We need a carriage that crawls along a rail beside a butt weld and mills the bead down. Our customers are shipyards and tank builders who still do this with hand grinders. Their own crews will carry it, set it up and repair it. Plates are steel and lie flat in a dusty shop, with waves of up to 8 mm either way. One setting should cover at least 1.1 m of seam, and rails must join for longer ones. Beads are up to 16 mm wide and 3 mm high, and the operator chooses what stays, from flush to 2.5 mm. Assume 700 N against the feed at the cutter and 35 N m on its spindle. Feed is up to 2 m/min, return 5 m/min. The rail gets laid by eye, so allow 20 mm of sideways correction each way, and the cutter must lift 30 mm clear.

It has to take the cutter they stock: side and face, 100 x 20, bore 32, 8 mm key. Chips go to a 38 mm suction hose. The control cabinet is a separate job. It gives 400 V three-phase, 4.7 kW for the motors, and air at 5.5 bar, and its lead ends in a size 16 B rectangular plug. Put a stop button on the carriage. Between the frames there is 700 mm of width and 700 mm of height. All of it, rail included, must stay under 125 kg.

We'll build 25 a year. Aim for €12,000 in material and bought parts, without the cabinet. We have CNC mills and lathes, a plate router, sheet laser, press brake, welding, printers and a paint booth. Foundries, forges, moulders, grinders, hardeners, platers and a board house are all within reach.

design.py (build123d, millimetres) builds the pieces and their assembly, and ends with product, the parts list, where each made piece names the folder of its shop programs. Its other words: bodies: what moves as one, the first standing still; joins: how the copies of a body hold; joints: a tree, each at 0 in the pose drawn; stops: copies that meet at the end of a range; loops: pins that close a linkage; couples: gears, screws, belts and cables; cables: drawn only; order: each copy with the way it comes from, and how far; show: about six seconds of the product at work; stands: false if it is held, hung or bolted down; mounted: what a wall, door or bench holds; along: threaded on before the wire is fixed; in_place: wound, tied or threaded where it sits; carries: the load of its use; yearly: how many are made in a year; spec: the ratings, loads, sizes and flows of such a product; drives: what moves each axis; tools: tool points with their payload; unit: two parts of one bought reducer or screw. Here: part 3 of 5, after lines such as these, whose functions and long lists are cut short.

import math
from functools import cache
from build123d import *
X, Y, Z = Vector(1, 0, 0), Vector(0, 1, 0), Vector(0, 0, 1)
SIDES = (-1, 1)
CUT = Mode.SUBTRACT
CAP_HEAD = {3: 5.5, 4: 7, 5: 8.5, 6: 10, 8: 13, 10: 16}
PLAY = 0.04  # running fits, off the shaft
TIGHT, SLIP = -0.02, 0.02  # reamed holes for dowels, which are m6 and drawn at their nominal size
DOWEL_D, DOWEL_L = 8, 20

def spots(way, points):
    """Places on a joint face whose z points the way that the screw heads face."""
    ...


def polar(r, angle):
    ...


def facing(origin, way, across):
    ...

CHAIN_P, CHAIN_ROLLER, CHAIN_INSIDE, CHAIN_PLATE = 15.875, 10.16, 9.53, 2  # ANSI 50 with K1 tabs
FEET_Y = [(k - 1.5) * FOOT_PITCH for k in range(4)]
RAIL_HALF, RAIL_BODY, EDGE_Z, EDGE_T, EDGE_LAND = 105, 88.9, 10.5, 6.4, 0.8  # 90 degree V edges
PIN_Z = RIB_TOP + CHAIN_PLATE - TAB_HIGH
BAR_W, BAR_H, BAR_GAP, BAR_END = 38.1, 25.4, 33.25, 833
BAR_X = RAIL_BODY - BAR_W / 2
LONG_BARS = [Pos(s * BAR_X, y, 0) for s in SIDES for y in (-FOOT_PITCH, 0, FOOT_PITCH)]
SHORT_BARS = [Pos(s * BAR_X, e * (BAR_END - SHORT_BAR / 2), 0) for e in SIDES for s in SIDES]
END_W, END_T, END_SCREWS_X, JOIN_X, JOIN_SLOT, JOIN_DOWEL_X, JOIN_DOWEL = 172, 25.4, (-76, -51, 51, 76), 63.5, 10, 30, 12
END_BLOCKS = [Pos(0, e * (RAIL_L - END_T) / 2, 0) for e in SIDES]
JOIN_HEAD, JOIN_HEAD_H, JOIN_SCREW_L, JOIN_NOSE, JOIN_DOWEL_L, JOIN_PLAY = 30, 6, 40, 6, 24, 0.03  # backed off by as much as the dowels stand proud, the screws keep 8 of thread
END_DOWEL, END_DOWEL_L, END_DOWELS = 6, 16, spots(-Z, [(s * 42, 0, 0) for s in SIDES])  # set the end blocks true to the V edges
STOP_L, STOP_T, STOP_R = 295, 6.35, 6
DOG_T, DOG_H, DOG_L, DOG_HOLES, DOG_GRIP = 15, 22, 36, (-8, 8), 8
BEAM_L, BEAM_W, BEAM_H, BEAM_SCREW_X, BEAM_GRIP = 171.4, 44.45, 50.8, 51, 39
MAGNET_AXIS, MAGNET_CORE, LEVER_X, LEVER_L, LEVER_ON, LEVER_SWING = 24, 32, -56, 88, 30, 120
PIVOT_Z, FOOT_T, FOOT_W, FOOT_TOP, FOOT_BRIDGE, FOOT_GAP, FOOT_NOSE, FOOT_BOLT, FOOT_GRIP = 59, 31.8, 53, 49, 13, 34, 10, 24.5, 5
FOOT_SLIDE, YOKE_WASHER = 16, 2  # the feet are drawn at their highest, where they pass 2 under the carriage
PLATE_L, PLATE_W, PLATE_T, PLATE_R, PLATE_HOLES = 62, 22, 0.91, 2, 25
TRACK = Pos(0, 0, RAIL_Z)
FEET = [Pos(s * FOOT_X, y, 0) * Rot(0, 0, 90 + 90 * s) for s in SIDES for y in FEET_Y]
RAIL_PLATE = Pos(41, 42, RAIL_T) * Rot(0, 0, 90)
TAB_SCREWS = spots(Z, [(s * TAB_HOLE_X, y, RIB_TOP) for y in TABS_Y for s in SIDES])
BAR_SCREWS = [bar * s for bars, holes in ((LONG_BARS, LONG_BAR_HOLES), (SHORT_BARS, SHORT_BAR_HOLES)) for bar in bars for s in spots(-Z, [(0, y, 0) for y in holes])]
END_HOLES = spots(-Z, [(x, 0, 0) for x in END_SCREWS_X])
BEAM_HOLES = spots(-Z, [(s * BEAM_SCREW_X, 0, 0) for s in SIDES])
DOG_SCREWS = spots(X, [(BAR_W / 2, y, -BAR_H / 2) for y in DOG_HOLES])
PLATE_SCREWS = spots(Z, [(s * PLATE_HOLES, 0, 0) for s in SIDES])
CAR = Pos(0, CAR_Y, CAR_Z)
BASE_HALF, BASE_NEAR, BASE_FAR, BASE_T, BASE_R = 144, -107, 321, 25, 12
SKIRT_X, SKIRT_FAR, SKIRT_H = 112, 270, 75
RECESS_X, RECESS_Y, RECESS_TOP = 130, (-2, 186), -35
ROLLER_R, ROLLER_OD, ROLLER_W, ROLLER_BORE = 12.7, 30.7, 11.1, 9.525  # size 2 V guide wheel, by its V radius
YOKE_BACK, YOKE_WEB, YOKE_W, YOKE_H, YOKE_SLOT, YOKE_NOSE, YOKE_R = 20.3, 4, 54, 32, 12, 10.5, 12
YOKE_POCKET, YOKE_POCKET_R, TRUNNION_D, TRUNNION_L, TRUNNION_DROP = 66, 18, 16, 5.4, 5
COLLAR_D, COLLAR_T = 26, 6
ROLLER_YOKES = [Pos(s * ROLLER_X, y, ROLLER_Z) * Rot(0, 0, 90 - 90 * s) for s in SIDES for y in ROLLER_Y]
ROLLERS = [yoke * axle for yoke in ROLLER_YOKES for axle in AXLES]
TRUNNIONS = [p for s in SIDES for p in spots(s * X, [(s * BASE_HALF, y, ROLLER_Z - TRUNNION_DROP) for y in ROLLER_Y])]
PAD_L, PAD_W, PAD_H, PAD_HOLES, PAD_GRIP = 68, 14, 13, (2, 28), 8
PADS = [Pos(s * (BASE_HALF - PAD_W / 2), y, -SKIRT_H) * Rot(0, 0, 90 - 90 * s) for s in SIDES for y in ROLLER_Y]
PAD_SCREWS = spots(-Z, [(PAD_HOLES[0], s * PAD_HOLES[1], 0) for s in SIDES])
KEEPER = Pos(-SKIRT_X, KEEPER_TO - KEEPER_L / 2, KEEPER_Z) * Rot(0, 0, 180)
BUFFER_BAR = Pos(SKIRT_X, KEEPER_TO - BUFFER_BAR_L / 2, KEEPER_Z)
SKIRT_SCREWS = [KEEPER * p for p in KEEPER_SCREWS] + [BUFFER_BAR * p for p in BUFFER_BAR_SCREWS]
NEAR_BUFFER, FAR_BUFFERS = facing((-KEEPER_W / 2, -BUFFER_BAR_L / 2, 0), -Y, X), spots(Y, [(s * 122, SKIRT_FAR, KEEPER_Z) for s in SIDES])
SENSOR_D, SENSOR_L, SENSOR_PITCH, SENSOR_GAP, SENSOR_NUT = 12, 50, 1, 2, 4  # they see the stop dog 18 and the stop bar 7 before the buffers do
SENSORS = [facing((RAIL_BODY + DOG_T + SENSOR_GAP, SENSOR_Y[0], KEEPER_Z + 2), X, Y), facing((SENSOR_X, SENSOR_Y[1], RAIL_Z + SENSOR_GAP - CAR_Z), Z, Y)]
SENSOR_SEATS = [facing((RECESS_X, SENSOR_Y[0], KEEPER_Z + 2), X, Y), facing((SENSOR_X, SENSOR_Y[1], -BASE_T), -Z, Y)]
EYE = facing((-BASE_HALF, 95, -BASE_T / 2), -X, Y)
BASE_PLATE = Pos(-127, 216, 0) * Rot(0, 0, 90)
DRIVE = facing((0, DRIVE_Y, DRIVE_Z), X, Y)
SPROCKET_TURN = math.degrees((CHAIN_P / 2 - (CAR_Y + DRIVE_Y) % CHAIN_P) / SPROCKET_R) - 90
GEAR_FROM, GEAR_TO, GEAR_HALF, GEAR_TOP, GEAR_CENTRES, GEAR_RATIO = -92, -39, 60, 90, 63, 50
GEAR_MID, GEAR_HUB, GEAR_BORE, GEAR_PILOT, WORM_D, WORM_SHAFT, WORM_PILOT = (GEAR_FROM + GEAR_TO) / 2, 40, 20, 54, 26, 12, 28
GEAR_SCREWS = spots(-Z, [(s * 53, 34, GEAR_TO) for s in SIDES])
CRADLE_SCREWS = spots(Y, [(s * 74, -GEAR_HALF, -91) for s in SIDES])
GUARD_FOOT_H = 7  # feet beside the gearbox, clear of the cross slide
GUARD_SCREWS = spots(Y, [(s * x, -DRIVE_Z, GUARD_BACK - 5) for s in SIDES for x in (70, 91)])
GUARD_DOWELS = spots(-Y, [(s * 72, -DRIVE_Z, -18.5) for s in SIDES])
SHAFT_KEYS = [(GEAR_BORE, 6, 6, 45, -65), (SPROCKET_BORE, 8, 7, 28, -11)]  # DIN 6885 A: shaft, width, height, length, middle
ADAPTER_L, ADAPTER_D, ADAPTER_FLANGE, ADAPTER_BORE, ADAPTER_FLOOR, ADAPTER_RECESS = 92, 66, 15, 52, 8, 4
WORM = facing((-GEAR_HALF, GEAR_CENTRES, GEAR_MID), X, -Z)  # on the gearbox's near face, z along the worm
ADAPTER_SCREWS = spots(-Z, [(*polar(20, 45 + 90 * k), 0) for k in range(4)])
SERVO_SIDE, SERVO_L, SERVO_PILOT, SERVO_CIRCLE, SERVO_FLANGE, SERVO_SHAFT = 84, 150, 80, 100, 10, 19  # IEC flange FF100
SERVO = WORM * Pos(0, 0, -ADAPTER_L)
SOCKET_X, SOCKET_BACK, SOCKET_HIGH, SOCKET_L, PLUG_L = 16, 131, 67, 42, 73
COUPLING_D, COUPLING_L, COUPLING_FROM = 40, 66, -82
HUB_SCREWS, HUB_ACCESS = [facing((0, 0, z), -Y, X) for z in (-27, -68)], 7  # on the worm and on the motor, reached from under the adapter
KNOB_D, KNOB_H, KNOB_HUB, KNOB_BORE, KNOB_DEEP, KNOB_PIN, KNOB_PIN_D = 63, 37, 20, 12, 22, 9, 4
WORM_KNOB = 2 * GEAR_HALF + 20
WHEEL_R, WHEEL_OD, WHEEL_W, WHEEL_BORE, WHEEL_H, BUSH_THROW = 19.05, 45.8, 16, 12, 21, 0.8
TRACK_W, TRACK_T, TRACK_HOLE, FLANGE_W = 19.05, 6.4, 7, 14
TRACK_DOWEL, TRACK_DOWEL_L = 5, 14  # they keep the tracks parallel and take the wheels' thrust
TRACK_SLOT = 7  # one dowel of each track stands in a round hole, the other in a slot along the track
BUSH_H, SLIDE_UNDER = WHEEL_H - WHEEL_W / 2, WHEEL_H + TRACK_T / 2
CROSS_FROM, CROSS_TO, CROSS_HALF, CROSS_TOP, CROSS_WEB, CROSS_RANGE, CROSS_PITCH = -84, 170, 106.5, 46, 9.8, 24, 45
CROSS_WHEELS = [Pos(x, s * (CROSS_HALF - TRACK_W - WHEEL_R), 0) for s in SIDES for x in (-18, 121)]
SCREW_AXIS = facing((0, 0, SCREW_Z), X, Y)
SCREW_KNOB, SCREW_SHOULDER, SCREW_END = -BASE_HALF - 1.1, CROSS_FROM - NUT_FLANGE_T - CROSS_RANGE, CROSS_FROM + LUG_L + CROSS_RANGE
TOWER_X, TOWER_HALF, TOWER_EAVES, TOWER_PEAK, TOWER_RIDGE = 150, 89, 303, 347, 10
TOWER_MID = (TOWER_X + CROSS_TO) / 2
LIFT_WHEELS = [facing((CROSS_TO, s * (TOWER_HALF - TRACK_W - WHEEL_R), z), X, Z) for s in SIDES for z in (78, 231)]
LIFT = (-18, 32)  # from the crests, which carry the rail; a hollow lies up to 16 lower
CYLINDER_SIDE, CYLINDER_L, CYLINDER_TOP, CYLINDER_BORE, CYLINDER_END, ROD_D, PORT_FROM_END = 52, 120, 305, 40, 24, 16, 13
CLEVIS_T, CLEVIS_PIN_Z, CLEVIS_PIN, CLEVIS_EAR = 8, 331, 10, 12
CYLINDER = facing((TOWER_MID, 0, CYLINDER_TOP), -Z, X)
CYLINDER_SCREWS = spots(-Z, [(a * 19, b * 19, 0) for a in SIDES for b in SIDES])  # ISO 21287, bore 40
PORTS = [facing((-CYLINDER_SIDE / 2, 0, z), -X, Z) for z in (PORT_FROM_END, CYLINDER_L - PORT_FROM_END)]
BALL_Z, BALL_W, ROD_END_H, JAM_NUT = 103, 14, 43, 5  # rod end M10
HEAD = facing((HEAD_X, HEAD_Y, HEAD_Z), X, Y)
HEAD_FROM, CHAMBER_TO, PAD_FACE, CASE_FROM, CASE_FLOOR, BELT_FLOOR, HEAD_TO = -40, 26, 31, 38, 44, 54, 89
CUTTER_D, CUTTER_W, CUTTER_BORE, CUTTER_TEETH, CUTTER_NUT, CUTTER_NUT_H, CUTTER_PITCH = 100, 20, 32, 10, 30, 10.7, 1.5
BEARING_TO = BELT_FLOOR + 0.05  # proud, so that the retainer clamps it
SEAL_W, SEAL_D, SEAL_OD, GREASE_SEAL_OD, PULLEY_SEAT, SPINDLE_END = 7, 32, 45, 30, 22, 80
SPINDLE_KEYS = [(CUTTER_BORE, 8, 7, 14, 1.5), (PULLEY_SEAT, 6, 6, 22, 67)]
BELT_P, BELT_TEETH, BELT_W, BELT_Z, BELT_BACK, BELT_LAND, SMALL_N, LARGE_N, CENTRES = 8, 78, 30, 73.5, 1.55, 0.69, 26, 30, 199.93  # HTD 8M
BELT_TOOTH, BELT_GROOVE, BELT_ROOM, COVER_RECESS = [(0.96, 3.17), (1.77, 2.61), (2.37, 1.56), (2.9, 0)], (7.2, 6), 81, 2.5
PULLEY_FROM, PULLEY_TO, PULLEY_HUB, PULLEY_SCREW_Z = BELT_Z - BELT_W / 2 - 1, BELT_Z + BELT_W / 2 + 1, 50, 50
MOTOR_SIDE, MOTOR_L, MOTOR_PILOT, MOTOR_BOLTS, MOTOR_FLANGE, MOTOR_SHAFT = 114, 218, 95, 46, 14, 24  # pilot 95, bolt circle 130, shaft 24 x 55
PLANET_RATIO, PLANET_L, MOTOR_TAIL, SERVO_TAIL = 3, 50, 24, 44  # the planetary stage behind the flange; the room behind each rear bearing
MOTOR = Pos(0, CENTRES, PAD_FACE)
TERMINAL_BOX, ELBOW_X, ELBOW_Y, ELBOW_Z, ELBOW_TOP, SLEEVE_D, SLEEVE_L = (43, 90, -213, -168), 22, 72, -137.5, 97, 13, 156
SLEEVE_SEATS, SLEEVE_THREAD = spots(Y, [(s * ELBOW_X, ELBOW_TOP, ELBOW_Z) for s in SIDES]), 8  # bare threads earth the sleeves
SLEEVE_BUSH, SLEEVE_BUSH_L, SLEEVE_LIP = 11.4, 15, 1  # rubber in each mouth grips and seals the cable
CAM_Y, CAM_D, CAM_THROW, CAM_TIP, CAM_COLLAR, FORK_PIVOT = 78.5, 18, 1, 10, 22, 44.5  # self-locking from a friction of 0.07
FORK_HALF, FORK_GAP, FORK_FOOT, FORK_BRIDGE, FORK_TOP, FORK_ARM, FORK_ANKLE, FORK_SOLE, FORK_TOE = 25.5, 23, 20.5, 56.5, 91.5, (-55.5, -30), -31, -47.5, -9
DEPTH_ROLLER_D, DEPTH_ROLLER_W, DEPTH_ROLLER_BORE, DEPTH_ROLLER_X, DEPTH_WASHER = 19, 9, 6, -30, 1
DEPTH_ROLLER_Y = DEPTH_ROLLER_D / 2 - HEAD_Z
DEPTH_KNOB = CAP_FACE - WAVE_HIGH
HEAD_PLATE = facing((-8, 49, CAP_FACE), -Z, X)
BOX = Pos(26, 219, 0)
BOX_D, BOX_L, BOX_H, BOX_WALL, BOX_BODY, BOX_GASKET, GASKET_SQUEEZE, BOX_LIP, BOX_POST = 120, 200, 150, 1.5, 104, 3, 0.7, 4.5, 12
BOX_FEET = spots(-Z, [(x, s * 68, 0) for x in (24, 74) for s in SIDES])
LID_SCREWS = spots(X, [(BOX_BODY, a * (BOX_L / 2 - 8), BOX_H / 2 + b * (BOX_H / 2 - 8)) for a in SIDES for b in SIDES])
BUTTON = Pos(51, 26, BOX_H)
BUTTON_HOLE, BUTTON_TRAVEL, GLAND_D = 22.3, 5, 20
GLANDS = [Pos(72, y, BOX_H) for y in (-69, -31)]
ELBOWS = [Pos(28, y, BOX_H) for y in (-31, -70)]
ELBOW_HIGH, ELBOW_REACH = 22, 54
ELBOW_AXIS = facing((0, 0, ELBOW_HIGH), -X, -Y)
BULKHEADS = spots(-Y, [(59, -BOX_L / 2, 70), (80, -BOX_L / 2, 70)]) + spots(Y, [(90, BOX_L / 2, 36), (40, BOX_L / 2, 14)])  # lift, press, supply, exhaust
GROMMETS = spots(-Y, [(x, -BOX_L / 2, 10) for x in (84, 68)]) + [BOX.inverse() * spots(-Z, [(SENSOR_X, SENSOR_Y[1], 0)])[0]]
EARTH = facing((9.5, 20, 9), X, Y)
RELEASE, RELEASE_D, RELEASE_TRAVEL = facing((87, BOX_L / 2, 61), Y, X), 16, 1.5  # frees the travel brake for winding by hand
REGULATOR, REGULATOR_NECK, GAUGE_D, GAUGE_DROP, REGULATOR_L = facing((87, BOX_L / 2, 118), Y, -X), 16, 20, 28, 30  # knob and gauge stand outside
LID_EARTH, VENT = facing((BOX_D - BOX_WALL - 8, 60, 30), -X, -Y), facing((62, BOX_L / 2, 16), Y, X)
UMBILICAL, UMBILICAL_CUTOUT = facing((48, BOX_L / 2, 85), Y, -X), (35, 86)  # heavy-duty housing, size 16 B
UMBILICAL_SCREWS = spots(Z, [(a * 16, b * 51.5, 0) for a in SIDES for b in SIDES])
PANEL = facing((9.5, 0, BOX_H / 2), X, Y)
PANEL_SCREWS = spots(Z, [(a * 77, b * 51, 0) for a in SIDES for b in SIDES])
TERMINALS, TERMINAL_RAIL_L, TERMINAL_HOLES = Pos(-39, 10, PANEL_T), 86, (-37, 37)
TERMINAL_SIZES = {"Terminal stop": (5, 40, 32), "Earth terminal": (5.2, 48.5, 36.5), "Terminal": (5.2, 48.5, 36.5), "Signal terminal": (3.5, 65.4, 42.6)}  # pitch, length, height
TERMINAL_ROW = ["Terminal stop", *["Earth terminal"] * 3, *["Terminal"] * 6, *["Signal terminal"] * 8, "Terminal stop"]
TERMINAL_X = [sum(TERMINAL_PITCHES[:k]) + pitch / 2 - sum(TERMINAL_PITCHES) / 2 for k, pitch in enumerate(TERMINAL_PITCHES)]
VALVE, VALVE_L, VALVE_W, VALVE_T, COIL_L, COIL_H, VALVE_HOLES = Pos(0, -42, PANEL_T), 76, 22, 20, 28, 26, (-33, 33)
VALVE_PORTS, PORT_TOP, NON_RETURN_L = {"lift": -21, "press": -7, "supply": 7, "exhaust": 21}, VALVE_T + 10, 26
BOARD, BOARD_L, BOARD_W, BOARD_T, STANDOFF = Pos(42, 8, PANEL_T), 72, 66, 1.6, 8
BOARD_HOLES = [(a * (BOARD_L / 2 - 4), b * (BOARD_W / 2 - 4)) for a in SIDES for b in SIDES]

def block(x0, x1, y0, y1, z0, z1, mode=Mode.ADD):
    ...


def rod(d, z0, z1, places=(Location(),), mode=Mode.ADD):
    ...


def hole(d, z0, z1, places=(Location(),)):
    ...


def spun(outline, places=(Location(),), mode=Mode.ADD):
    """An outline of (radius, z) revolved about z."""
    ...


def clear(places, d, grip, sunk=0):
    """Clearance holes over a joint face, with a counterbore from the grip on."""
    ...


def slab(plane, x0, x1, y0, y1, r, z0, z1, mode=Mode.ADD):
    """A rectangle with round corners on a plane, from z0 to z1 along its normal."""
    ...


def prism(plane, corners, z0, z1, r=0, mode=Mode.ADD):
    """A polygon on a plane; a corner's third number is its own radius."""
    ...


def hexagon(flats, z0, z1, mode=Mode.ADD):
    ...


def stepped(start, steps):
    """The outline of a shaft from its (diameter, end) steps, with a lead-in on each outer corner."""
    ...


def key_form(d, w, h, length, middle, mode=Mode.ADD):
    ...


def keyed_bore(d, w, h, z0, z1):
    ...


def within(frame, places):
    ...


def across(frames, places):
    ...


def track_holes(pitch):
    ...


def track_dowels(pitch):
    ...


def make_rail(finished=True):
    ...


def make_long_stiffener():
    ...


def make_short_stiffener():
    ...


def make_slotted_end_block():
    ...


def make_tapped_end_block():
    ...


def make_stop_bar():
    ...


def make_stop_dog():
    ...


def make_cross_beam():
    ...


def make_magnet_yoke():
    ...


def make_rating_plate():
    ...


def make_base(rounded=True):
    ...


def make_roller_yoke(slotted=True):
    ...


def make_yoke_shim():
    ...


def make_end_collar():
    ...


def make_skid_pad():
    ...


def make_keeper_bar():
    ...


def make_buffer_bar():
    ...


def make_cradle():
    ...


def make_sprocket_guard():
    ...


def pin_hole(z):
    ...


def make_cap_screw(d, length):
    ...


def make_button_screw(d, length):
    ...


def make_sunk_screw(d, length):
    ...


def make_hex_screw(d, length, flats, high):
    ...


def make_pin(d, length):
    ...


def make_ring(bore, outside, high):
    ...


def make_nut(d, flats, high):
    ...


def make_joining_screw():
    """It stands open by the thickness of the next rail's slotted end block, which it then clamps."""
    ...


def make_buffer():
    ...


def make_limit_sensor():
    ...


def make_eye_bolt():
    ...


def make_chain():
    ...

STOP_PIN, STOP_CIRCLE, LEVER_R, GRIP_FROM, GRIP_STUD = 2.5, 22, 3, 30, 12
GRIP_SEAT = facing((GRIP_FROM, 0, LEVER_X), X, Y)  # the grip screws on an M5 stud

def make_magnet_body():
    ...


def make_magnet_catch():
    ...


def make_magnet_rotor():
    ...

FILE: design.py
def make_magnet_grip():
    with BuildPart() as grip:
        spun([(0, GRIP_FROM), (3.6, GRIP_FROM), (5.5, GRIP_FROM + 10), (5.5, LEVER_L - 1.5), (4, LEVER_L), (0, LEVER_L)], spots(X, [(0, 0, LEVER_X)]))
        hole(5, 0, GRIP_STUD + 3, [GRIP_SEAT])
    return grip.part


def make_magnet_cap():
    with BuildPart() as cap:
        spun([(0, LEVER_X - 8), (7.5, LEVER_X - 8), (8.5, LEVER_X - 7), (6, LEVER_X - 7), (6, LEVER_X - 4), (0, LEVER_X - 4)])
    return cap.part


# V guide wheels: the middle plane is z = 0
def make_wheel_tyre(r, outside, wide):
    crest, race = outside / 2, 0.7 * r
    with BuildPart() as tyre:
        spun([(race, -wide / 2), (r, -wide / 2), (crest, r - crest), (r, 0), (crest, crest - r), (r, wide / 2), (race, wide / 2)])
    return tyre.part


def make_wheel_hub(r, bore, wide):
    with BuildPart() as hub:
        rod(1.4 * r - 0.06, -wide / 2, wide / 2)
        hole(bore, -wide / 2, wide / 2)
    return hub.part


def make_wheel_bush(throw):
    with BuildPart() as bush:
        hexagon(19, 0, BUSH_H)
        rod(WHEEL_BORE, 0, BUSH_H + WHEEL_W - 0.3)
        hole(8.2, 0, BUSH_H + WHEEL_W, [Pos(throw, 0, 0)])
    return bush.part


def make_v_track(length, pitch):
    land = EDGE_LAND / 2
    fixed, slotted = track_dowels(pitch)
    with BuildPart() as track:
        prism(Plane.YZ, [(0, 0), (TRACK_W - TRACK_T / 2, 0), (TRACK_W - land, TRACK_T / 2 - land), (TRACK_W - land, TRACK_T / 2 + land), (TRACK_W - TRACK_T / 2, TRACK_T), (0, TRACK_T)], -length / 2, length / 2)
        clear(track_holes(pitch), 4, TRACK_T)
        hole(TRACK_DOWEL + SLIP, 0, TRACK_T, [fixed])
        with BuildSketch() as slot:
            with Locations(slotted.position):
                SlotOverall(TRACK_SLOT, TRACK_DOWEL + SLIP)
        extrude(slot.sketch, amount=TRACK_T, mode=CUT)
    return track.part


# Worm gearbox, in the drive's frame
WHEEL_RIM = GEAR_CENTRES - WORM_D / 2
GEAR_BEARINGS = [Pos(0, 0, z) for z in (GEAR_FROM + 3, GEAR_TO - 10)]
WORM_BEARINGS = [WORM * Pos(0, 0, z) for z in (4, 2 * GEAR_HALF - 12)]


def make_gearbox_case():
    with BuildPart() as case:
        slab(Plane.XY, -GEAR_HALF, GEAR_HALF, -GEAR_HALF, GEAR_TOP, 2, GEAR_FROM, GEAR_TO)
        rod(GEAR_PILOT - PLAY, GEAR_TO, GEAR_TO + 1)
        rod(WORM_PILOT - PLAY, -2, 0, [WORM])
        hole(2 * WHEEL_RIM + 4, GEAR_FROM + 10, GEAR_TO - 10)
        hole(52, GEAR_FROM + 3, GEAR_TO - 3)
        hole(GEAR_HUB + 0.2, GEAR_FROM, GEAR_TO + 1)
        hole(28, 4, 2 * GEAR_HALF - 4, [WORM])
        hole(WORM_SHAFT + 0.2, -2, 2 * GEAR_HALF, [WORM])
        clear(GEAR_SCREWS, 6, GEAR_TO - GEAR_FROM)
        hole(5, -10, 0, within(WORM, ADAPTER_SCREWS))
    return case.part


def make_worm_wheel():
    with BuildPart() as wheel:
        hub, rim = GEAR_HUB / 2 - 0.02, WHEEL_RIM - 0.2
        half = [(hub, 27.5), (hub, 16.4), (hub + 3, 16.4), (hub + 3, 5), (rim - 10, 5), (rim - 10, 11), (rim, 11)]
        spun([(0, GEAR_MID - 27.5), *[(r, GEAR_MID - z) for r, z in half], *[(r, GEAR_MID + z) for r, z in reversed(half)], (0, GEAR_MID + 27.5)])
        keyed_bore(*SHAFT_KEYS[0][:3], GEAR_FROM - 1, GEAR_TO + 1)
    return wheel.part


def make_worm():
    with BuildPart() as worm:
        spun(stepped(-44, [(WORM_SHAFT - 0.02, 12.1), (18, 38), (WORM_D, 82), (18, 2 * GEAR_HALF - 12.1), (WORM_SHAFT - 0.02, WORM_KNOB + KNOB_DEEP - 1)]))
        key_form(WORM_SHAFT, 4, 4, 20, -32)
        pin_hole(WORM_KNOB + KNOB_PIN)
    return worm.part


def make_coupling():
    with BuildPart() as coupling:
        middle, end = COUPLING_FROM + COUPLING_L / 2, COUPLING_FROM + COUPLING_L
        spun(stepped(COUPLING_FROM, [(COUPLING_D, middle - 8), (COUPLING_D - 2, middle + 8), (COUPLING_D, end)]))
        keyed_bore(SERVO_SHAFT, 6, 6, COUPLING_FROM, 40.2 - ADAPTER_L)
        keyed_bore(WORM_SHAFT, 4, 4, -44.2, end)
        hole(5, 0, COUPLING_D, HUB_SCREWS)
    return coupling.part


# Servo motors: the flange's face is z = 0, the shaft points along z, y is up
def motor_case(side, length, flange, pilot, bolts, d, corner, rear_corner, rear, relief, tail, nose=0):
    half, room, notch = side / 2, side - 12, bolts - CAP_HEAD[d] / 2 - 0.7
    for cut, z0, z1 in ((corner, rear - length, -flange), (rear_corner, -length, rear - length)):
        quarter = [(half, half - cut), (half - cut, half)]
        prism(Plane.XY, [(a * x, b * y) for a, b in ((1, 1), (-1, 1), (-1, -1), (1, -1)) for x, y in quarter[::a * b]], z0, z1)
    slab(Plane.XY, -half, half, -half, half, 4, -flange, 0)
    rod(pilot - PLAY, 0, 3)
    hole(room, 4 - length, -16 - nose)
    hole(47, -16 - nose, -2 - nose)
    hole(20.2, -2 - nose, 3)
    rod(room, tail - length, tail + 14 - length)  # rear bearing shield
    hole(47, tail - length, tail + 14 - length)
    clear(spots(-Z, [(a * bolts, b * bolts, 0) for a in SIDES for b in SIDES]), d, flange)
    for a in SIDES:
        for b in SIDES:
            block(a * notch, a * side, b * notch, b * side, -flange - relief, -flange, CUT)


def make_travel_motor_case():
    with BuildPart() as case:
        motor_case(SERVO_SIDE, SERVO_L, SERVO_FLANGE, SERVO_PILOT, SERVO_CIRCLE / 2 / math.sqrt(2), 6, 6, 21, 22, SERVO_L - SERVO_FLANGE, SERVO_TAIL)
        slab(Plane.XZ, -28, 28, 6 - SERVO_L, 33 - SERVO_L, 4, -SERVO_SIDE / 2 - 3, 5 - SERVO_SIDE / 2)
    return case.part


def make_spindle_motor_case():
    half, top, z0, z1 = TERMINAL_BOX
    with BuildPart() as case:
        motor_case(MOTOR_SIDE, MOTOR_L, MOTOR_FLANGE, MOTOR_PILOT, MOTOR_BOLTS, 8, 14, 17, 4, 44, MOTOR_TAIL, PLANET_L)
        hole(92, 3 - PLANET_L, -22)  # ring gear
        hole(52, -22, -2)
        hole(25.2, -2, 3)
        slab(Plane.XZ, -half, half, z0, z1, 4, -top, 4 - MOTOR_SIDE / 2)
        rod(5.5, 0, 3, spots(Y, [(s * (half - 4), top, z) for s in SIDES for z in (z0 + 4, z1 - 4)]))
        for s in SIDES:  # angle glands, which clamp the cables
            with BuildLine() as path:
                FilletPolyline((s * ELBOW_X, ELBOW_Y, z1), (s * ELBOW_X, ELBOW_Y, ELBOW_Z), (s * ELBOW_X, ELBOW_TOP, ELBOW_Z), radius=14)
            with BuildSketch(Plane.XY.offset(z1)):
                with Locations((s * ELBOW_X, ELBOW_Y)):
                    Circle(8)
            sweep(path=path.line)
        hole(SLEEVE_D, -SLEEVE_THREAD, 0, SLEEVE_SEATS)
    return case.part


def make_stator(side, length, tail):
    room, air, back = side - 12, 0.56 * side, tail + 28 - length
    with BuildPart() as stator:
        spun([(air / 2 + 2, back - 11), (room / 2 - 4, back - 11), (room / 2 - 4, back), (room / 2, back), (room / 2, -30), (room / 2 - 4, -30), (room / 2 - 4, -19),
              (air / 2 + 2, -19), (air / 2 + 2, -30), (air / 2, -30), (air / 2, back), (air / 2 + 2, back)])
    return stator.part


def make_rotor(side, length, tail, d, reach, keyed=True):
    with BuildPart() as rotor:
        spun(stepped(6 - length, [(12, 22 - length), (19.98, tail + 14.1 - length), (26, tail + 28 - length), (0.56 * side - 1, -30), (26, -16.1), (19.98, 3), (d - 0.02, reach)]))
        if keyed:
            key_form(d, 6, 6, 25, reach - 14)
    return rotor.part


def make_planet_carrier():
    with BuildPart() as carrier:
        spun(stepped(5 - PLANET_L, [(88, -24), (32, -20.1), (24.98, 3), (MOTOR_SHAFT - 0.02, 55)]))
        hole(19.2, 5 - PLANET_L, 25 - PLANET_L)
        key_form(MOTOR_SHAFT, 8, 7, 28, 38)
    return carrier.part


def motor_inside(motor, length, tail):
    """Places of a motor's two bearings, its brake and its resolver."""
    return [motor * Pos(0, 0, z) for z in (-16, tail - length, 24 - length, 4 - length)]


def keyed_spigot(d, keys, z0, z1, place=Location(), room=0, mode=Mode.ADD):
    """A connector's mating barrel: power has the larger one with one key and feedback the smaller with three, so neither enters the other's plug."""
    rod(d, z0, z1, [place], mode)
    rod(3 + room, z0, z1, [place * Pos(*polar(d / 2, 90 + 360 * k / keys)) for k in range(keys)], mode)


def make_motor_socket(d, keys):
    with BuildPart() as socket:
        with BuildLine() as path:
            Polyline((0, SERVO_SIDE / 2 + 3, 0), (0, SOCKET_HIGH, 0), (0, SOCKET_HIGH, SOCKET_L))
        with BuildSketch(Plane.XZ.offset(-SERVO_SIDE / 2 - 3)):
            Circle(11.5)
        sweep(path=path.line, transition=Transition.RIGHT)
        keyed_spigot(d, keys, SOCKET_L, SOCKET_L + 12, Pos(0, SOCKET_HIGH, 0))
    return socket.part


def make_motor_plug(d, keys):
    with BuildPart() as plug:
        spun(stepped(0, [(26, 20), (23, 24), (25, PLUG_L - 12), (23, PLUG_L)]))
        keyed_spigot(d, keys, 0, 12, room=0.2, mode=CUT)
    return plug.part


# Air cylinder: the rear face is z = 0, the rod points along z, the ports face -x
PISTON_L = CYLINDER_L - 2 * CYLINDER_END - (LIFT[1] - LIFT[0])
ROD_SHOULDER = CYLINDER_TOP - BALL_Z - ROD_END_H - JAM_NUT


def make_cylinder_body():
    half = CYLINDER_SIDE / 2
    with BuildPart() as body:
        slab(Plane.XY, -half, half, -half, half, 5, 0, CYLINDER_L)
        for s in SIDES:
            for at in (-9, 9):  # switch grooves
                block(at - 2.5, at + 2.5, s * half, s * (half - 4), 0, CYLINDER_L, CUT)
                block(s * half, s * (half - 2), at * 1.4 - 2, at * 1.4 + 2, 0, CYLINDER_L, CUT)
            for edge in SIDES:  # flutes beside the corner columns
                hole(3, 0, CYLINDER_L, [Pos(edge * 17.5, s * half, 0), Pos(s * half, edge * 18.5, 0)])
        hole(CYLINDER_BORE, CYLINDER_END, CYLINDER_L - CYLINDER_END)
        hole(ROD_D + 0.06, CYLINDER_END, CYLINDER_L)
        hole(6, -14, 0, CYLINDER_SCREWS)
        hole(9.73, -7, 0, PORTS)  # G1/8
        hole(4, -14, 0, PORTS)
        for z0, z1 in ((PORT_FROM_END - 2, CYLINDER_END), (CYLINDER_L - CYLINDER_END, CYLINDER_L - PORT_FROM_END + 2)):
            hole(4, z0, z1, [Pos(12.5 - half, 0, 0)])
    return body.part


def make_cylinder_rod():
    top = CYLINDER_END + LIFT[1]
    with BuildPart() as piston:
        spun(stepped(top, [(CYLINDER_BORE - 0.06, top + PISTON_L), (ROD_D, ROD_SHOULDER), (10, ROD_SHOULDER + 21)]))
    return piston.part


def make_clevis():
    half, pin = CYLINDER_SIDE / 2, CYLINDER_TOP - CLEVIS_PIN_Z
    with BuildPart() as clevis:
        slab(Plane.XY, -half, half, -half, half, 5, -CLEVIS_T, 0)
        for s in SIDES:
            near = (CROSS_TO - TOWER_X) / 2 + 0.1
            slab(Plane.YZ, -CLEVIS_EAR - 1, CLEVIS_EAR + 1, pin - CLEVIS_EAR - 1, 0, CLEVIS_EAR, s * near, s * (near + CLEVIS_EAR))
        hole(CLEVIS_PIN + 0.04, -half, half, spots(X, [(0, 0, pin)]))
        clear(CYLINDER_SCREWS, 6, CLEVIS_T)
    return clevis.part


def make_throttle():
    with BuildPart() as throttle:
        spun(stepped(-6, [(9.73, 0), (14, 4), (15, 24), (13, 29), (8, 31), (13, 42)]))
        hexagon(14, 25, 29)
        outlet = spots(X, [(0, 0, 18)])
        spun(stepped(0, [(9, 11), (11, 25), (12, 27)]), outlet)
        prism(Plane(outlet[0]), [polar(6.9, 60 * k) for k in range(6)], 12, 24)
        hole(3, -6, 19.5)
        hole(3, 0, 14, outlet)
        hole(6, 14, 27, outlet)
    return throttle.part


def make_rod_end_body():
    with BuildPart() as body:
        rod(26, -5.25, 5.25, spots(Y, [(0, 0, 0)]))
        fillet(body.edges().filter_by(GeomType.CIRCLE), 1.575)
        rod(15, -ROD_END_H, -11.26)
        hexagon(17, -ROD_END_H, 6.5 - ROD_END_H)
        hole(10, -ROD_END_H, 20 - ROD_END_H)
        hole(21.135, 4.725, 6, [p for s in SIDES for p in spots(s * Y, [(0, 0, 0)])])
        Sphere(9.555, mode=CUT)
    return body.part


def make_rod_end_ball():
    with BuildPart() as ball:
        Sphere(9.525)
        block(-10, 10, -BALL_W / 2, BALL_W / 2, -10, 10, Mode.INTERSECT)
        hole(10, -BALL_W, BALL_W, spots(Y, [(0, 0, 0)]))
    return ball.part


def make_reed_switch():
    with BuildPart() as switch:
        block(6.5, 11.5, -CYLINDER_SIDE / 2, 4 - CYLINDER_SIDE / 2, CYLINDER_END - 6, CYLINDER_END + 20)
    return switch.part


# Spindle parts
def make_shaft_seal(d, outside):
    r, wide = d / 2, (outside - d) / 2
    with BuildPart() as seal:
        spun([(r + a * wide, b * SEAL_W) for a, b in ((0.2, 0), (0.93, 0), (1, 0.1), (1, 1), (0.75, 1), (0.75, 0.28), (0.3, 0.28), (0.36, 0.9), (0.22, 0.95), (0, 0.76), (0, 0.68), (0.2, 0.28))])
    return seal.part

def make_cutter():
    with BuildPart() as cutter:
        rod(CUTTER_D - 4, -CUTTER_W / 2, CUTTER_W / 2)
        for k in range(CUTTER_TEETH):
            tooth = Plane.XY.rotated((0, 0, 360 * k / CUTTER_TEETH))
            prism(tooth, [(38, 0), (38, 5), (45, 13), (CUTTER_D / 2, 13), (CUTTER_D / 2, 0)], -CUTTER_W, CUTTER_W, mode=CUT)
            prism(tooth, [(38, -4), (CUTTER_D / 2 - 0.9, -4), (CUTTER_D / 2, 0), (38, 0)], -CUTTER_W / 2, CUTTER_W / 2)  # carbide insert, 12 degrees of relief
        keyed_bore(*SPINDLE_KEYS[0][:3], -CUTTER_W, CUTTER_W)
    return cutter.part


def make_cutter_nut():
    with BuildPart() as nut:
        spun([(CUTTER_NUT / 2, 0), (19, 0), (22, 2), (22, 7), (19.5, 7), (19.5, CUTTER_NUT_H), (CUTTER_NUT / 2, CUTTER_NUT_H)])
        with PolarLocations(22, 4):
            Box(4, 5, 2 * CUTTER_NUT_H, mode=CUT)
    return nut.part


def belt_radius(teeth):
    return teeth * BELT_P / (2 * math.pi)


BELT_LEAN = math.asin((belt_radius(LARGE_N) - belt_radius(SMALL_N)) / CENTRES)
BELT_RUN = CENTRES * math.cos(BELT_LEAN)


def belt_point(s, h):
    """The point s along the belt from where it leaves the large pulley, h outside its pitch line."""
    large, small, wrap = belt_radius(LARGE_N), belt_radius(SMALL_N), belt_radius(SMALL_N) * (math.pi - 2 * BELT_LEAN)
    sin, cos = math.sin(BELT_LEAN), math.cos(BELT_LEAN)
    if s < BELT_RUN:
        return (large + h) * cos - s * sin, (large + h) * sin + s * cos
    if (s := s - BELT_RUN) < wrap:
        return (small + h) * math.cos(BELT_LEAN + s / small), CENTRES + (small + h) * math.sin(BELT_LEAN + s / small)
    if (s := s - wrap) < BELT_RUN:
        return -(small + h) * cos - s * sin, CENTRES + (small + h) * sin - s * cos
    return polar(large + h, math.degrees(math.pi - BELT_LEAN + (s - BELT_RUN) / large))


def make_belt():
    tooth = [(-u, d) for u, d in reversed(BELT_TOOTH)] + BELT_TOOTH
    inside = [belt_point((k + 0.5) * BELT_P + u, -BELT_LAND + 0.03 - deep) for k in range(BELT_TEETH) for u, deep in tooth]
    large, small = belt_radius(LARGE_N) + BELT_BACK, belt_radius(SMALL_N) + BELT_BACK
    (x0, y0), (x1, y1) = belt_point(0, BELT_BACK), belt_point(BELT_RUN, BELT_BACK)
    with BuildPart() as belt:
        with BuildSketch():
            with BuildLine():
                Line((x0, y0), (x1, y1))
                ThreePointArc((x1, y1), (0, CENTRES + small), (-x1, y1))
                Line((-x1, y1), (-x0, y0))
                ThreePointArc((-x0, y0), (0, -large), (x0, y0))
            make_face()
            Polygon(*inside, align=None, mode=CUT)
        extrude(amount=BELT_W / 2, both=True)
    return belt.part


def pulley_teeth(teeth, s, y, z0, z1):
    """A toothed drum with a groove for the belt's tooth that lies s along it."""
    r, (px, py) = belt_radius(teeth) - BELT_LAND, belt_point(s, 0)
    rod(2 * r, z0, z1)
    with BuildSketch(Plane.XY.offset(z0)) as grooves:
        with PolarLocations(r, teeth, start_angle=math.degrees(math.atan2(py - y, px))):
            SlotOverall(*BELT_GROOVE)
    extrude(grooves.sketch, amount=z1 - z0, mode=CUT)


def make_spindle_pulley():
    with BuildPart() as pulley:
        pulley_teeth(LARGE_N, (BELT_TEETH - 10.5) * BELT_P, 0, PULLEY_FROM, PULLEY_TO)
        rod(SEAL_D, BEARING_TO, PULLEY_FROM)  # clamps the bearing's inner ring
        hole(34, SPINDLE_END + 0.5, PULLEY_TO)
        keyed_bore(*SPINDLE_KEYS[1][:3], BEARING_TO, PULLEY_TO)
    return pulley.part


def make_motor_pulley():
    flange = 2 * belt_radius(SMALL_N) + 4.8
    with BuildPart() as pulley:
        pulley_teeth(SMALL_N, (round(BELT_RUN / BELT_P) + 4.5) * BELT_P, CENTRES, PULLEY_FROM, PULLEY_TO)
        rod(flange, PULLEY_FROM - 1.2, PULLEY_FROM)
        rod(flange, PULLEY_TO, PULLEY_TO + 1.2)
        rod(PULLEY_HUB, PULLEY_SCREW_Z - 5, PULLEY_FROM)
        keyed_bore(MOTOR_SHAFT, 8, 7, 0, PULLEY_TO + 1.2)
        hole(5, 0, PULLEY_HUB, spots(Y, [(0, 0, PULLEY_SCREW_Z)]))
    return pulley.part


def make_cable_sleeve():
    with BuildPart() as sleeve:
        top = SLEEVE_THREAD + SLEEVE_L
        rod(SLEEVE_D, 0, top)
        hole(10, 0, top)
        hole(SLEEVE_BUSH, top - SLEEVE_BUSH_L, top)
    return sleeve.part


def make_sleeve_bush(cable):
    with BuildPart() as bush:
        spun(stepped(-SLEEVE_BUSH_L, [(SLEEVE_BUSH + 0.3, 0)]))
        rod(SLEEVE_D, 0, SLEEVE_LIP)
        hole(cable, -SLEEVE_BUSH_L, SLEEVE_LIP)
    return bush.part


# Terminal box and its fittings
def make_box():
    half, wall = BOX_L / 2, BOX_WALL
    with BuildPart() as box:
        slab(Plane.YZ, -half, half, 0, BOX_H, 3, 0, BOX_BODY)
        fillet(box.faces().sort_by(Axis.X)[0].edges(), 1.4)
        slab(Plane.YZ, wall - half, half - wall, wall, BOX_H - wall, 1.5, wall, BOX_BODY - wall, CUT)
        slab(Plane.YZ, BOX_LIP - half, half - BOX_LIP, BOX_LIP, BOX_H - BOX_LIP, 1, wall, BOX_BODY, CUT)
        for place in LID_SCREWS:  # corner posts, closed weld nuts and a G1/8 socket
            _, y, z = place.position
            block(BOX_BODY - BOX_POST, BOX_BODY, y - 7, y + 7, z - 7, z + 7)
        for places, d, deep, high in ((BOX_FEET, 6, 12, 14), ([*within(PANEL, PANEL_SCREWS), EARTH], 4, 8, 8), (within(UMBILICAL, UMBILICAL_SCREWS), 4, 7.5, 9), ([VENT], 9.73, 7, 7)):
            rod(d + 6, -high, 0, places)
            hole(d, -deep, 0, places)
        hole(5, -BOX_POST, 0, LID_SCREWS)
        hole(BUTTON_HOLE, -wall, 0, [BUTTON])
        hole(GLAND_D + 0.2, -wall, 0, GLANDS + ELBOWS)
        hole(14.2, -wall, 0, BULKHEADS)
        hole(8, -wall, 0, GROMMETS)
        for d, place in ((RELEASE_D, RELEASE), (REGULATOR_NECK, REGULATOR), (GAUGE_D, REGULATOR * Pos(0, -GAUGE_DROP, 0))):
            hole(d + 0.2, -wall, 0, [place])
        wide, long = UMBILICAL_CUTOUT
        slab(Plane(UMBILICAL), -wide / 2, wide / 2, -long / 2, long / 2, 3, -wall, 0, CUT)
        fixings = spots(-X, [(0, s * 90, z) for s in SIDES for z in (33, 117)])  # blind wall fixings
        rod(13, -8, -wall, fixings)
        hole(10, -6.5, 0, fixings)
    return box.part


def make_box_gasket():
    half = BOX_L / 2
    with BuildPart() as gasket:
        slab(Plane.YZ, 0.6 - half, half - 0.6, 0.6, BOX_H - 0.6, 2.5, BOX_BODY - GASKET_SQUEEZE, BOX_BODY + BOX_GASKET + GASKET_SQUEEZE)
        slab(Plane.YZ, 4 - half, half - 4, 4, BOX_H - 4, 1, 0, BOX_D, CUT)
    return gasket.part


def make_box_lid():
    half, wall, start = BOX_L / 2, BOX_WALL, BOX_BODY + BOX_GASKET
    with BuildPart() as lid:
        slab(Plane.YZ, -half, half, 0, BOX_H, 3, start, BOX_D)
        fillet(lid.faces().sort_by(Axis.X)[-1].edges(), 1.4)
        slab(Plane.YZ, wall - half, half - wall, wall, BOX_H - wall, 1.5, start + wall, BOX_D - wall, CUT)
        slab(Plane.YZ, BOX_LIP - half, half - BOX_LIP, BOX_LIP, BOX_H - BOX_LIP, 1, start, BOX_D - wall, CUT)
        rod(7.8, 0, BOX_D - BOX_BODY, LID_SCREWS)
        clear(LID_SCREWS, 5, BOX_D - BOX_BODY)
        rod(10, -8, 0, [LID_EARTH])
        hole(4, -8, 0, [LID_EARTH])
    return lid.part


def make_button_body():
    with BuildPart() as body:
        hexagon(32, 1, 8)
        spun(stepped(-13, [(22, 1), (30, 13)]))
        hole(18.1, 11 - BUTTON_TRAVEL, 13)
    return body.part


def make_button_head():
    with BuildPart() as head:
        with BuildSketch(Plane.XZ):
            with BuildLine():
                Polyline((19, 27), (20, 26), (20, 23), (12, 19), (9, 19), (9, 11), (0, 11), (0, 30))
                TangentArc((0, 30), (19, 27), tangent=(1, 0))
            make_face()
        revolve(axis=Axis.Z)
        for r in (8, 13):  # rings on the dome
            with Locations((0, 0, 30 - 3 * (r / 19) ** 2)):
                Torus(r, 0.5, mode=CUT)
    return head.part


def make_button_contacts():
    with BuildPart() as contacts:
        block(-15, 15, -15, 15, -19, -13)
        for s in SIDES:
            block(s * 0.15, s * 10, -19, 19, -47, -19)
    return contacts.part


def make_gland(cable):
    with BuildPart() as gland:
        hexagon(25, 0, 6)
        hexagon(25, 8, 19)
        spun([(0, -9), (GLAND_D / 2, -9), (GLAND_D / 2, 19), (12, 19), (11, 23), (8, 25), (0, 25)])
        hole(cable + 0.2, -9, 25)
    return gland.part


def make_angle_socket(d, keys):
    with BuildPart() as socket:
        hexagon(22, 0, 6)
        rod(GLAND_D, -9, 0)
        with BuildLine() as path:
            FilletPolyline((0, 0, 6), (0, 0, ELBOW_HIGH), (-14, 0, ELBOW_HIGH), radius=11.5)
        with BuildSketch(Plane.XY.offset(6)):
            Circle(10.5)
        sweep(path=path.line)
        keyed_spigot(d, keys, 14, 24, ELBOW_AXIS)
    return socket.part


def make_angle_plug(d, keys):
    with BuildPart() as plug:
        spun([(0, 14), (12, 14), (13, 15), (13, 40), (7, ELBOW_REACH), (0, ELBOW_REACH)], [ELBOW_AXIS])
        keyed_spigot(d, keys, 14, 24, ELBOW_AXIS, 0.2, CUT)
    return plug.part


def make_release_body():
    with BuildPart() as body:
        spun(stepped(-22, [(RELEASE_D, 0), (19, 3)]))
        hole(12.1, -RELEASE_TRAVEL, 3)
    return body.part


def make_release_head():
    with BuildPart() as head:
        spun(stepped(0, [(12, 3)]))
    return head.part


def make_silencer():
    with BuildPart() as silencer:
        spun(stepped(-14, [(6, 0), (13, 22)]))
    return silencer.part


def make_bulkhead():
    with BuildPart() as union:
        hexagon(17, 0, 7)
        rod(14, -16, 10)
        hole(6, -16, 10)
    return union.part


def make_vent():
    with BuildPart() as vent:
        hexagon(13, 0, 4)
        spun([(3, -6), (4.865, -6), (4.865, 4), (5.5, 4), (4.5, 8), (0, 8), (0, 0), (3, 0)])  # G1/8
    return vent.part


def make_grommet():
    with BuildPart() as grommet:
        spun([(1.6, 2), (6, 2), (6, 0), (4, 0), (4, -BOX_WALL), (6, -BOX_WALL), (6, -BOX_WALL - 2), (1.6, -BOX_WALL - 2)])
    return grommet.part


def make_umbilical_socket():
    with BuildPart() as socket:
        slab(Plane.XY, -22, 22, -56.5, 56.5, 5, 0, 4)
        slab(Plane.XY, -22, 22, -43, 43, 5, 4, 29)
        slab(Plane.XY, -18.5, 18.5, -39.5, 39.5, 3, 12, 29, CUT)
        slab(Plane.XY, -17, 17, -39, 39, 3, -12, 0)
        clear(UMBILICAL_SCREWS, 4, 4)
        slab(Plane.XY, -30, 30, 20, 60, 9, 20, 30)  # locking stirrup
        slab(Plane.XY, -25, 25, 30, 56, 4, 20, 30, CUT)
        slab(Plane.XY, -18.5, 18.5, -39.5, 39.5, 3, 12, 30, CUT)
        block(-17, 17, 58, 72, 28, 30)
        rod(2.5, 12, 22, [Pos(x, y, 0) for x in range(-9, 10, 6) for y in range(-27, 28, 6)])  # pins: the cabinet's live lead has the sockets
    return socket.part


def make_terminal_rail():
    half = [(17.5, 7.5), (12.5, 7.5), (12.5, 1)]
    under = [(13.5, 0), (13.5, 6.5), (17.5, 6.5)]
    with BuildPart() as rail:  # EN 60715, 35 x 7.5
        prism(Plane.YZ, under + half + [(-y, z) for y, z in reversed(under + half)], -TERMINAL_RAIL_L / 2, TERMINAL_RAIL_L / 2)
        clear([Pos(x, 0, 0) for x in TERMINAL_HOLES], 4, 1)
    return rail.part


def make_terminal(pitch, long, high, levels=1):
    wide, end = pitch - 0.1, long / 2
    half = [(17.5, 7.5), (17.5, 6.5), (16.9, 6.5), (18.2, 3.5), (18.7, 3.5), (18.7, 16), (end, 16), (end, high - 6), (end - 3, high)]
    with BuildPart() as terminal:
        prism(Plane.YZ, half + [(-y, z) for y, z in reversed(half)], -wide / 2, wide / 2)
        for s in SIDES:  # frees the two legs that clip under the rail's lips
            block(-wide, wide, s * 16.5, s * 17.5, 7.5, 16, CUT)
        for k in range(levels):  # wire entries, two to a circuit
            hole(0.65 * wide, high - 8, high, [Pos(0, s * (end - 8 - 10 * k), 0) for s in SIDES])
    return terminal.part


def make_valve():
    ports = [Pos(x, 0, 0) for x in VALVE_PORTS.values()]
    with BuildPart() as valve:
        block(-VALVE_L / 2, VALVE_L / 2, -VALVE_W / 2, VALVE_W / 2, 0, VALVE_T)
        for s in SIDES:
            block(s * VALVE_L / 2, s * (VALVE_L / 2 + COIL_L), -10, 10, 0, COIL_H)
        rod(11.8, VALVE_T, PORT_TOP, ports)
        hole(6, PORT_TOP - 14, PORT_TOP, ports)
        clear([Pos(x, 0, 0) for x in VALVE_HOLES], 3, VALVE_T)
    return valve.part


REGULATOR_PORTS = [Pos(0, y, -BOX_WALL - REGULATOR_L) for y in (0, -GAUGE_DROP)]


def make_regulator():
    with BuildPart() as regulator:
        slab(Plane.XY, -11, 11, -GAUGE_DROP - 12, 12, 3, -BOX_WALL - REGULATOR_L, -BOX_WALL)
        spun(stepped(-BOX_WALL - 1, [(REGULATOR_NECK, 7), (9, 10), (14, 24)]))  # push-lock knob; it relieves through this neck
        spun(stepped(-BOX_WALL - 1, [(GAUGE_D, 8)]), [Pos(0, -GAUGE_DROP, 0)])
        hole(6, 0, 14, REGULATOR_PORTS)
    return regulator.part


def make_non_return():
    with BuildPart() as valve:
        spun(stepped(-13, [(6, 0), (11.8, NON_RETURN_L)]))
        hole(6, NON_RETURN_L - 14, NON_RETURN_L)
    return valve.part


# ---- Places of the copies
def copies(piece, places):
    return [place * piece for place in places]


def over(places, grip):
    return [p * Pos(0, 0, grip) for p in places]


FLIP = Rot(180, 0, 0)
YOKES = [foot * Pos(0, 0, PIVOT_Z) for foot in FEET]
LEVERS = [foot * facing((0, 0, MAGNET_AXIS), X, Y) * Rot(0, 0, LEVER_ON) for foot in FEET]
YOKE_BOLTS = across(YOKES, spots(-X, [(-FOOT_T / 2, 0, FOOT_BOLT)]))
PIVOT_SCREWS = across(YOKES, [p for s in SIDES for p in spots(s * Y, [(0, s * FOOT_GAP / 2, 0)])])
BEAMS = [TRACK * Pos(0, y, 0) for y in FEET_Y]
NEAR_END, FAR_END = within(TRACK, END_BLOCKS)
STOP_BAR = TRACK * facing((0, BAR_END, -BAR_H / 2), Y, X)
STOP_DOG = TRACK * SHORT_BARS[1] * facing((BAR_W / 2, 0, -BAR_H / 2), X, Y)
RATING_PLATES = [TRACK * RAIL_PLATE, CAR * BASE_PLATE, HEAD * HEAD_PLATE]
DRIVE_AT = CAR * DRIVE
SHAFT_AT = DRIVE_AT * Rot(0, 0, SPROCKET_TURN)
WORM_AT, SERVO_AT, MOTOR_AT, BOX_AT, SCREW_AT, CYLINDER_AT = DRIVE_AT * WORM, DRIVE_AT * SERVO, HEAD * MOTOR, CAR * BOX, CAR * SCREW_AXIS, CAR * CYLINDER
PANEL_AT, BALL_AT = BOX_AT * PANEL, CAR * facing((TOWER_MID, 0, BALL_Z), -Z, Y)
SOCKETS = [SERVO_AT * Pos(s * SOCKET_X, 0, -SOCKET_BACK) for s in (1, -1)]
MOTOR_PLUGS = [p * Pos(0, SOCKET_HIGH, SOCKET_L) for p in SOCKETS]
SLEEVES = [MOTOR_AT * p * Pos(0, 0, -SLEEVE_THREAD) for p in SLEEVE_SEATS]
COLLARS = within(CAR, TRUNNIONS)
SHAFT_COLLAR = DRIVE_AT * Pos(0, 0, GEAR_MID - 27.5) * FLIP
KNOBS = [WORM_AT * Pos(0, 0, WORM_KNOB), SCREW_AT * Pos(0, 0, SCREW_KNOB) * FLIP, HEAD * Pos(0, CAM_Y, DEPTH_KNOB) * FLIP]
KNOB_PINS = [k * facing((KNOB_HUB / 2, 0, KNOB_PIN), X, Y) for k in KNOBS]
WHEELS_CROSS, WHEELS_LIFT = within(CAR, CROSS_WHEELS), within(CAR, LIFT_WHEELS)
ECCENTRIC = Pos(-BUSH_THROW, 0, 0)
CROSS_ADJUSTED, LIFT_ADJUSTED = [p * ECCENTRIC for p in WHEELS_CROSS[:2]], [p * ECCENTRIC for p in WHEELS_LIFT[:2]]
SHIMS = [CAR * yoke * facing((YOKE_BACK, 0, -TRUNNION_DROP), X, Y) for yoke in ROLLER_YOKES]
BUFFERS = within(CAR, [BUFFER_BAR * NEAR_BUFFER] + FAR_BUFFERS)
HUB_BORES = (WORM_SHAFT, SERVO_SHAFT)
BOTH_FACES = (Rot(0, 0, 0), FLIP)
DEPTH_AXLES = [HEAD * Pos(DEPTH_ROLLER_X, DEPTH_ROLLER_Y, 0) * turn * Pos(0, 0, FORK_FOOT) for turn in BOTH_FACES]
DEPTH_ROLLERS = over(DEPTH_AXLES, DEPTH_WASHER)
CAM_AT, PIVOT_AT, NUT_PLATE_AT = HEAD * Pos(0, CAM_Y, 0), HEAD * Pos(FORK_PIVOT, CAM_Y, 0), HEAD * Pos(0, CENTRES, CASE_FLOOR)
ROTOR_AT, ROTOR_L = MOTOR_AT * Pos(0, 0, -PLANET_L), MOTOR_L - PLANET_L
SERVO_INSIDE, MOTOR_INSIDE = motor_inside(SERVO_AT, SERVO_L, SERVO_TAIL), motor_inside(ROTOR_AT, ROTOR_L, MOTOR_TAIL)
SLEEVE_MOUTHS = over(SLEEVES, SLEEVE_THREAD + SLEEVE_L)
BOARD_POSTS = [PANEL_AT * BOARD * Pos(*p) for p in BOARD_HOLES]
THROTTLES = within(CYLINDER_AT, PORTS)
NON_RETURN = PANEL * VALVE * Pos(VALVE_PORTS["supply"], 0, PORT_TOP)
CLIPS = {name: [PANEL_AT * TERMINALS * Pos(x, 0, 0) for kind, x in zip(TERMINAL_ROW, TERMINAL_X) if kind == name] for name in TERMINAL_SIZES}
EARTH_LUGS = within(BOX_AT, (EARTH, LID_EARTH))


if __name__ == "__main__":
    assembly = Compound(children=[
        # Track
        TRACK * make_rail(),  # Rail-1
        TRACK * Pos(0, 0, PIN_Z) * make_chain(),  # Chain-1
        *copies(make_button_screw(4, 12), over(within(TRACK, TAB_SCREWS), CHAIN_PLATE)),  # Tab screw
        *copies(make_long_stiffener(), within(TRACK, LONG_BARS)),  # Long stiffener
        *copies(make_short_stiffener(), within(TRACK, SHORT_BARS)),  # Short stiffener
        *copies(make_cap_screw(6, 35), over(within(TRACK, BAR_SCREWS), BAR_H)),  # Stiffener screw
        NEAR_END * make_slotted_end_block(),  # Slotted end block-1
        FAR_END * make_tapped_end_block(),  # Tapped end block-1
        *copies(make_cap_screw(6, 35), over(across([NEAR_END, FAR_END], END_HOLES), BAR_H)),  # End block screw
        *copies(make_pin(END_DOWEL, END_DOWEL_L), over(across([NEAR_END, FAR_END], END_DOWELS), -END_DOWEL_L / 2)),  # End block dowel
        *copies(make_pin(JOIN_DOWEL, JOIN_DOWEL_L), over(within(FAR_END, spots(Y, [(s * JOIN_DOWEL_X, END_T / 2, -BAR_H / 2) for s in SIDES])), JOIN_NOSE - JOIN_DOWEL_L)),  # Joining dowel
        *copies(make_joining_screw(), within(FAR_END, spots(Y, [(s * JOIN_X, 1.5 * END_T, -BAR_H / 2) for s in SIDES]))),  # Joining screw
        STOP_BAR * make_stop_bar(),  # Stop bar-1
        *copies(make_hex_screw(6, 16, 10, 4), over([STOP_BAR * Pos(s * BAR_X, 0, 0) for s in SIDES], STOP_T)),  # Stop bar screw
        STOP_DOG * make_stop_dog(),  # Stop dog-1
        *copies(make_cap_screw(6, 20), over(within(TRACK * SHORT_BARS[1], DOG_SCREWS), DOG_GRIP)),  # Stop dog screw
        *copies(make_cross_beam(), BEAMS),  # Cross beam
        *copies(make_cap_screw(8, 50), over(across(BEAMS, BEAM_HOLES), BEAM_GRIP)),  # Beam screw
        *copies(make_magnet_yoke(), YOKES),  # Magnet yoke
        *copies(make_cap_screw(10, 50), over(YOKE_BOLTS, YOKE_WASHER)),  # Yoke bolt
        *copies(make_ring(10.5, 20, YOKE_WASHER), YOKE_BOLTS),  # Yoke washer
        *copies(make_cap_screw(6, 12), over(PIVOT_SCREWS, FOOT_GRIP)),  # Pivot screw
        *copies(make_magnet_body(), FEET),  # Magnet body
        *copies(make_magnet_catch(), FEET),  # Magnet catch
        *copies(make_magnet_rotor(), LEVERS),  # Magnet rotor
        *copies(make_magnet_grip(), LEVERS),  # Magnet grip
        *copies(make_magnet_cap(), LEVERS),  # Magnet cap
        *copies(make_rating_plate(), RATING_PLATES),  # Rating plate
        *copies(make_button_screw(3, 6), over(across(RATING_PLATES, PLATE_SCREWS), PLATE_T)),  # Plate screw
        # Carriage
        CAR * make_base(),  # Base-1
        *copies(make_roller_yoke(), within(CAR, ROLLER_YOKES)),  # Roller yoke
        *copies(make_pin(ROLLER_BORE, 31.75), over(within(CAR, ROLLERS), -YOKE_H / 2)),  # Roller axle
        *copies(make_yoke_shim(), SHIMS),  # Yoke shim
        *copies(make_wheel_hub(ROLLER_R, ROLLER_BORE, YOKE_SLOT - 0.06), within(CAR, ROLLERS)),  # Roller hub
        *copies(make_wheel_tyre(ROLLER_R, ROLLER_OD, ROLLER_W), within(CAR, ROLLERS)),  # Roller
        *copies(make_end_collar(), COLLARS + [SHAFT_COLLAR]),  # End collar
        *copies(make_sunk_screw(8, 16), over(COLLARS + [SHAFT_COLLAR], COLLAR_T)),  # Collar screw
        *copies(make_skid_pad(), within(CAR, PADS)),  # Skid pad
        *copies(make_cap_screw(4, 16), over(within(CAR, across(PADS, PAD_SCREWS)), PAD_GRIP)),  # Pad screw
        CAR * KEEPER * make_keeper_bar(),  # Keeper bar-1
        CAR * BUFFER_BAR * make_buffer_bar(),  # Buffer bar-1
        *copies(make_cap_screw(5, 30), over(within(CAR, SKIRT_SCREWS), RECESS_X - SKIRT_X)),  # Keeper screw
        *copies(make_buffer(), BUFFERS),  # Buffer
        *copies(make_limit_sensor(), within(CAR, SENSORS)),  # Limit sensor
        *copies(make_nut(SENSOR_D, 17, SENSOR_NUT), within(CAR, SENSOR_SEATS)),  # Sensor nut
        CAR * EYE * make_eye_bolt(),  # Eye bolt-1
        # Travel drive
        DRIVE_AT * make_cradle(),  # Cradle-1
        *copies(make_cap_screw(6, 35), over(within(DRIVE_AT, CRADLE_SCREWS), BASE_T)),  # Cradle screw
        DRIVE_AT * make_sprocket_guard(),  # Sprocket guard-1
        *copies(make_cap_screw(5, 16), over(within(DRIVE_AT, GUARD_SCREWS), GUARD_FOOT_H)),  # Guard screw
        *copies(make_pin(8, 20), over(within(DRIVE_AT, GUARD_DOWELS), -DOWEL_L / 2)),  # Guard dowel
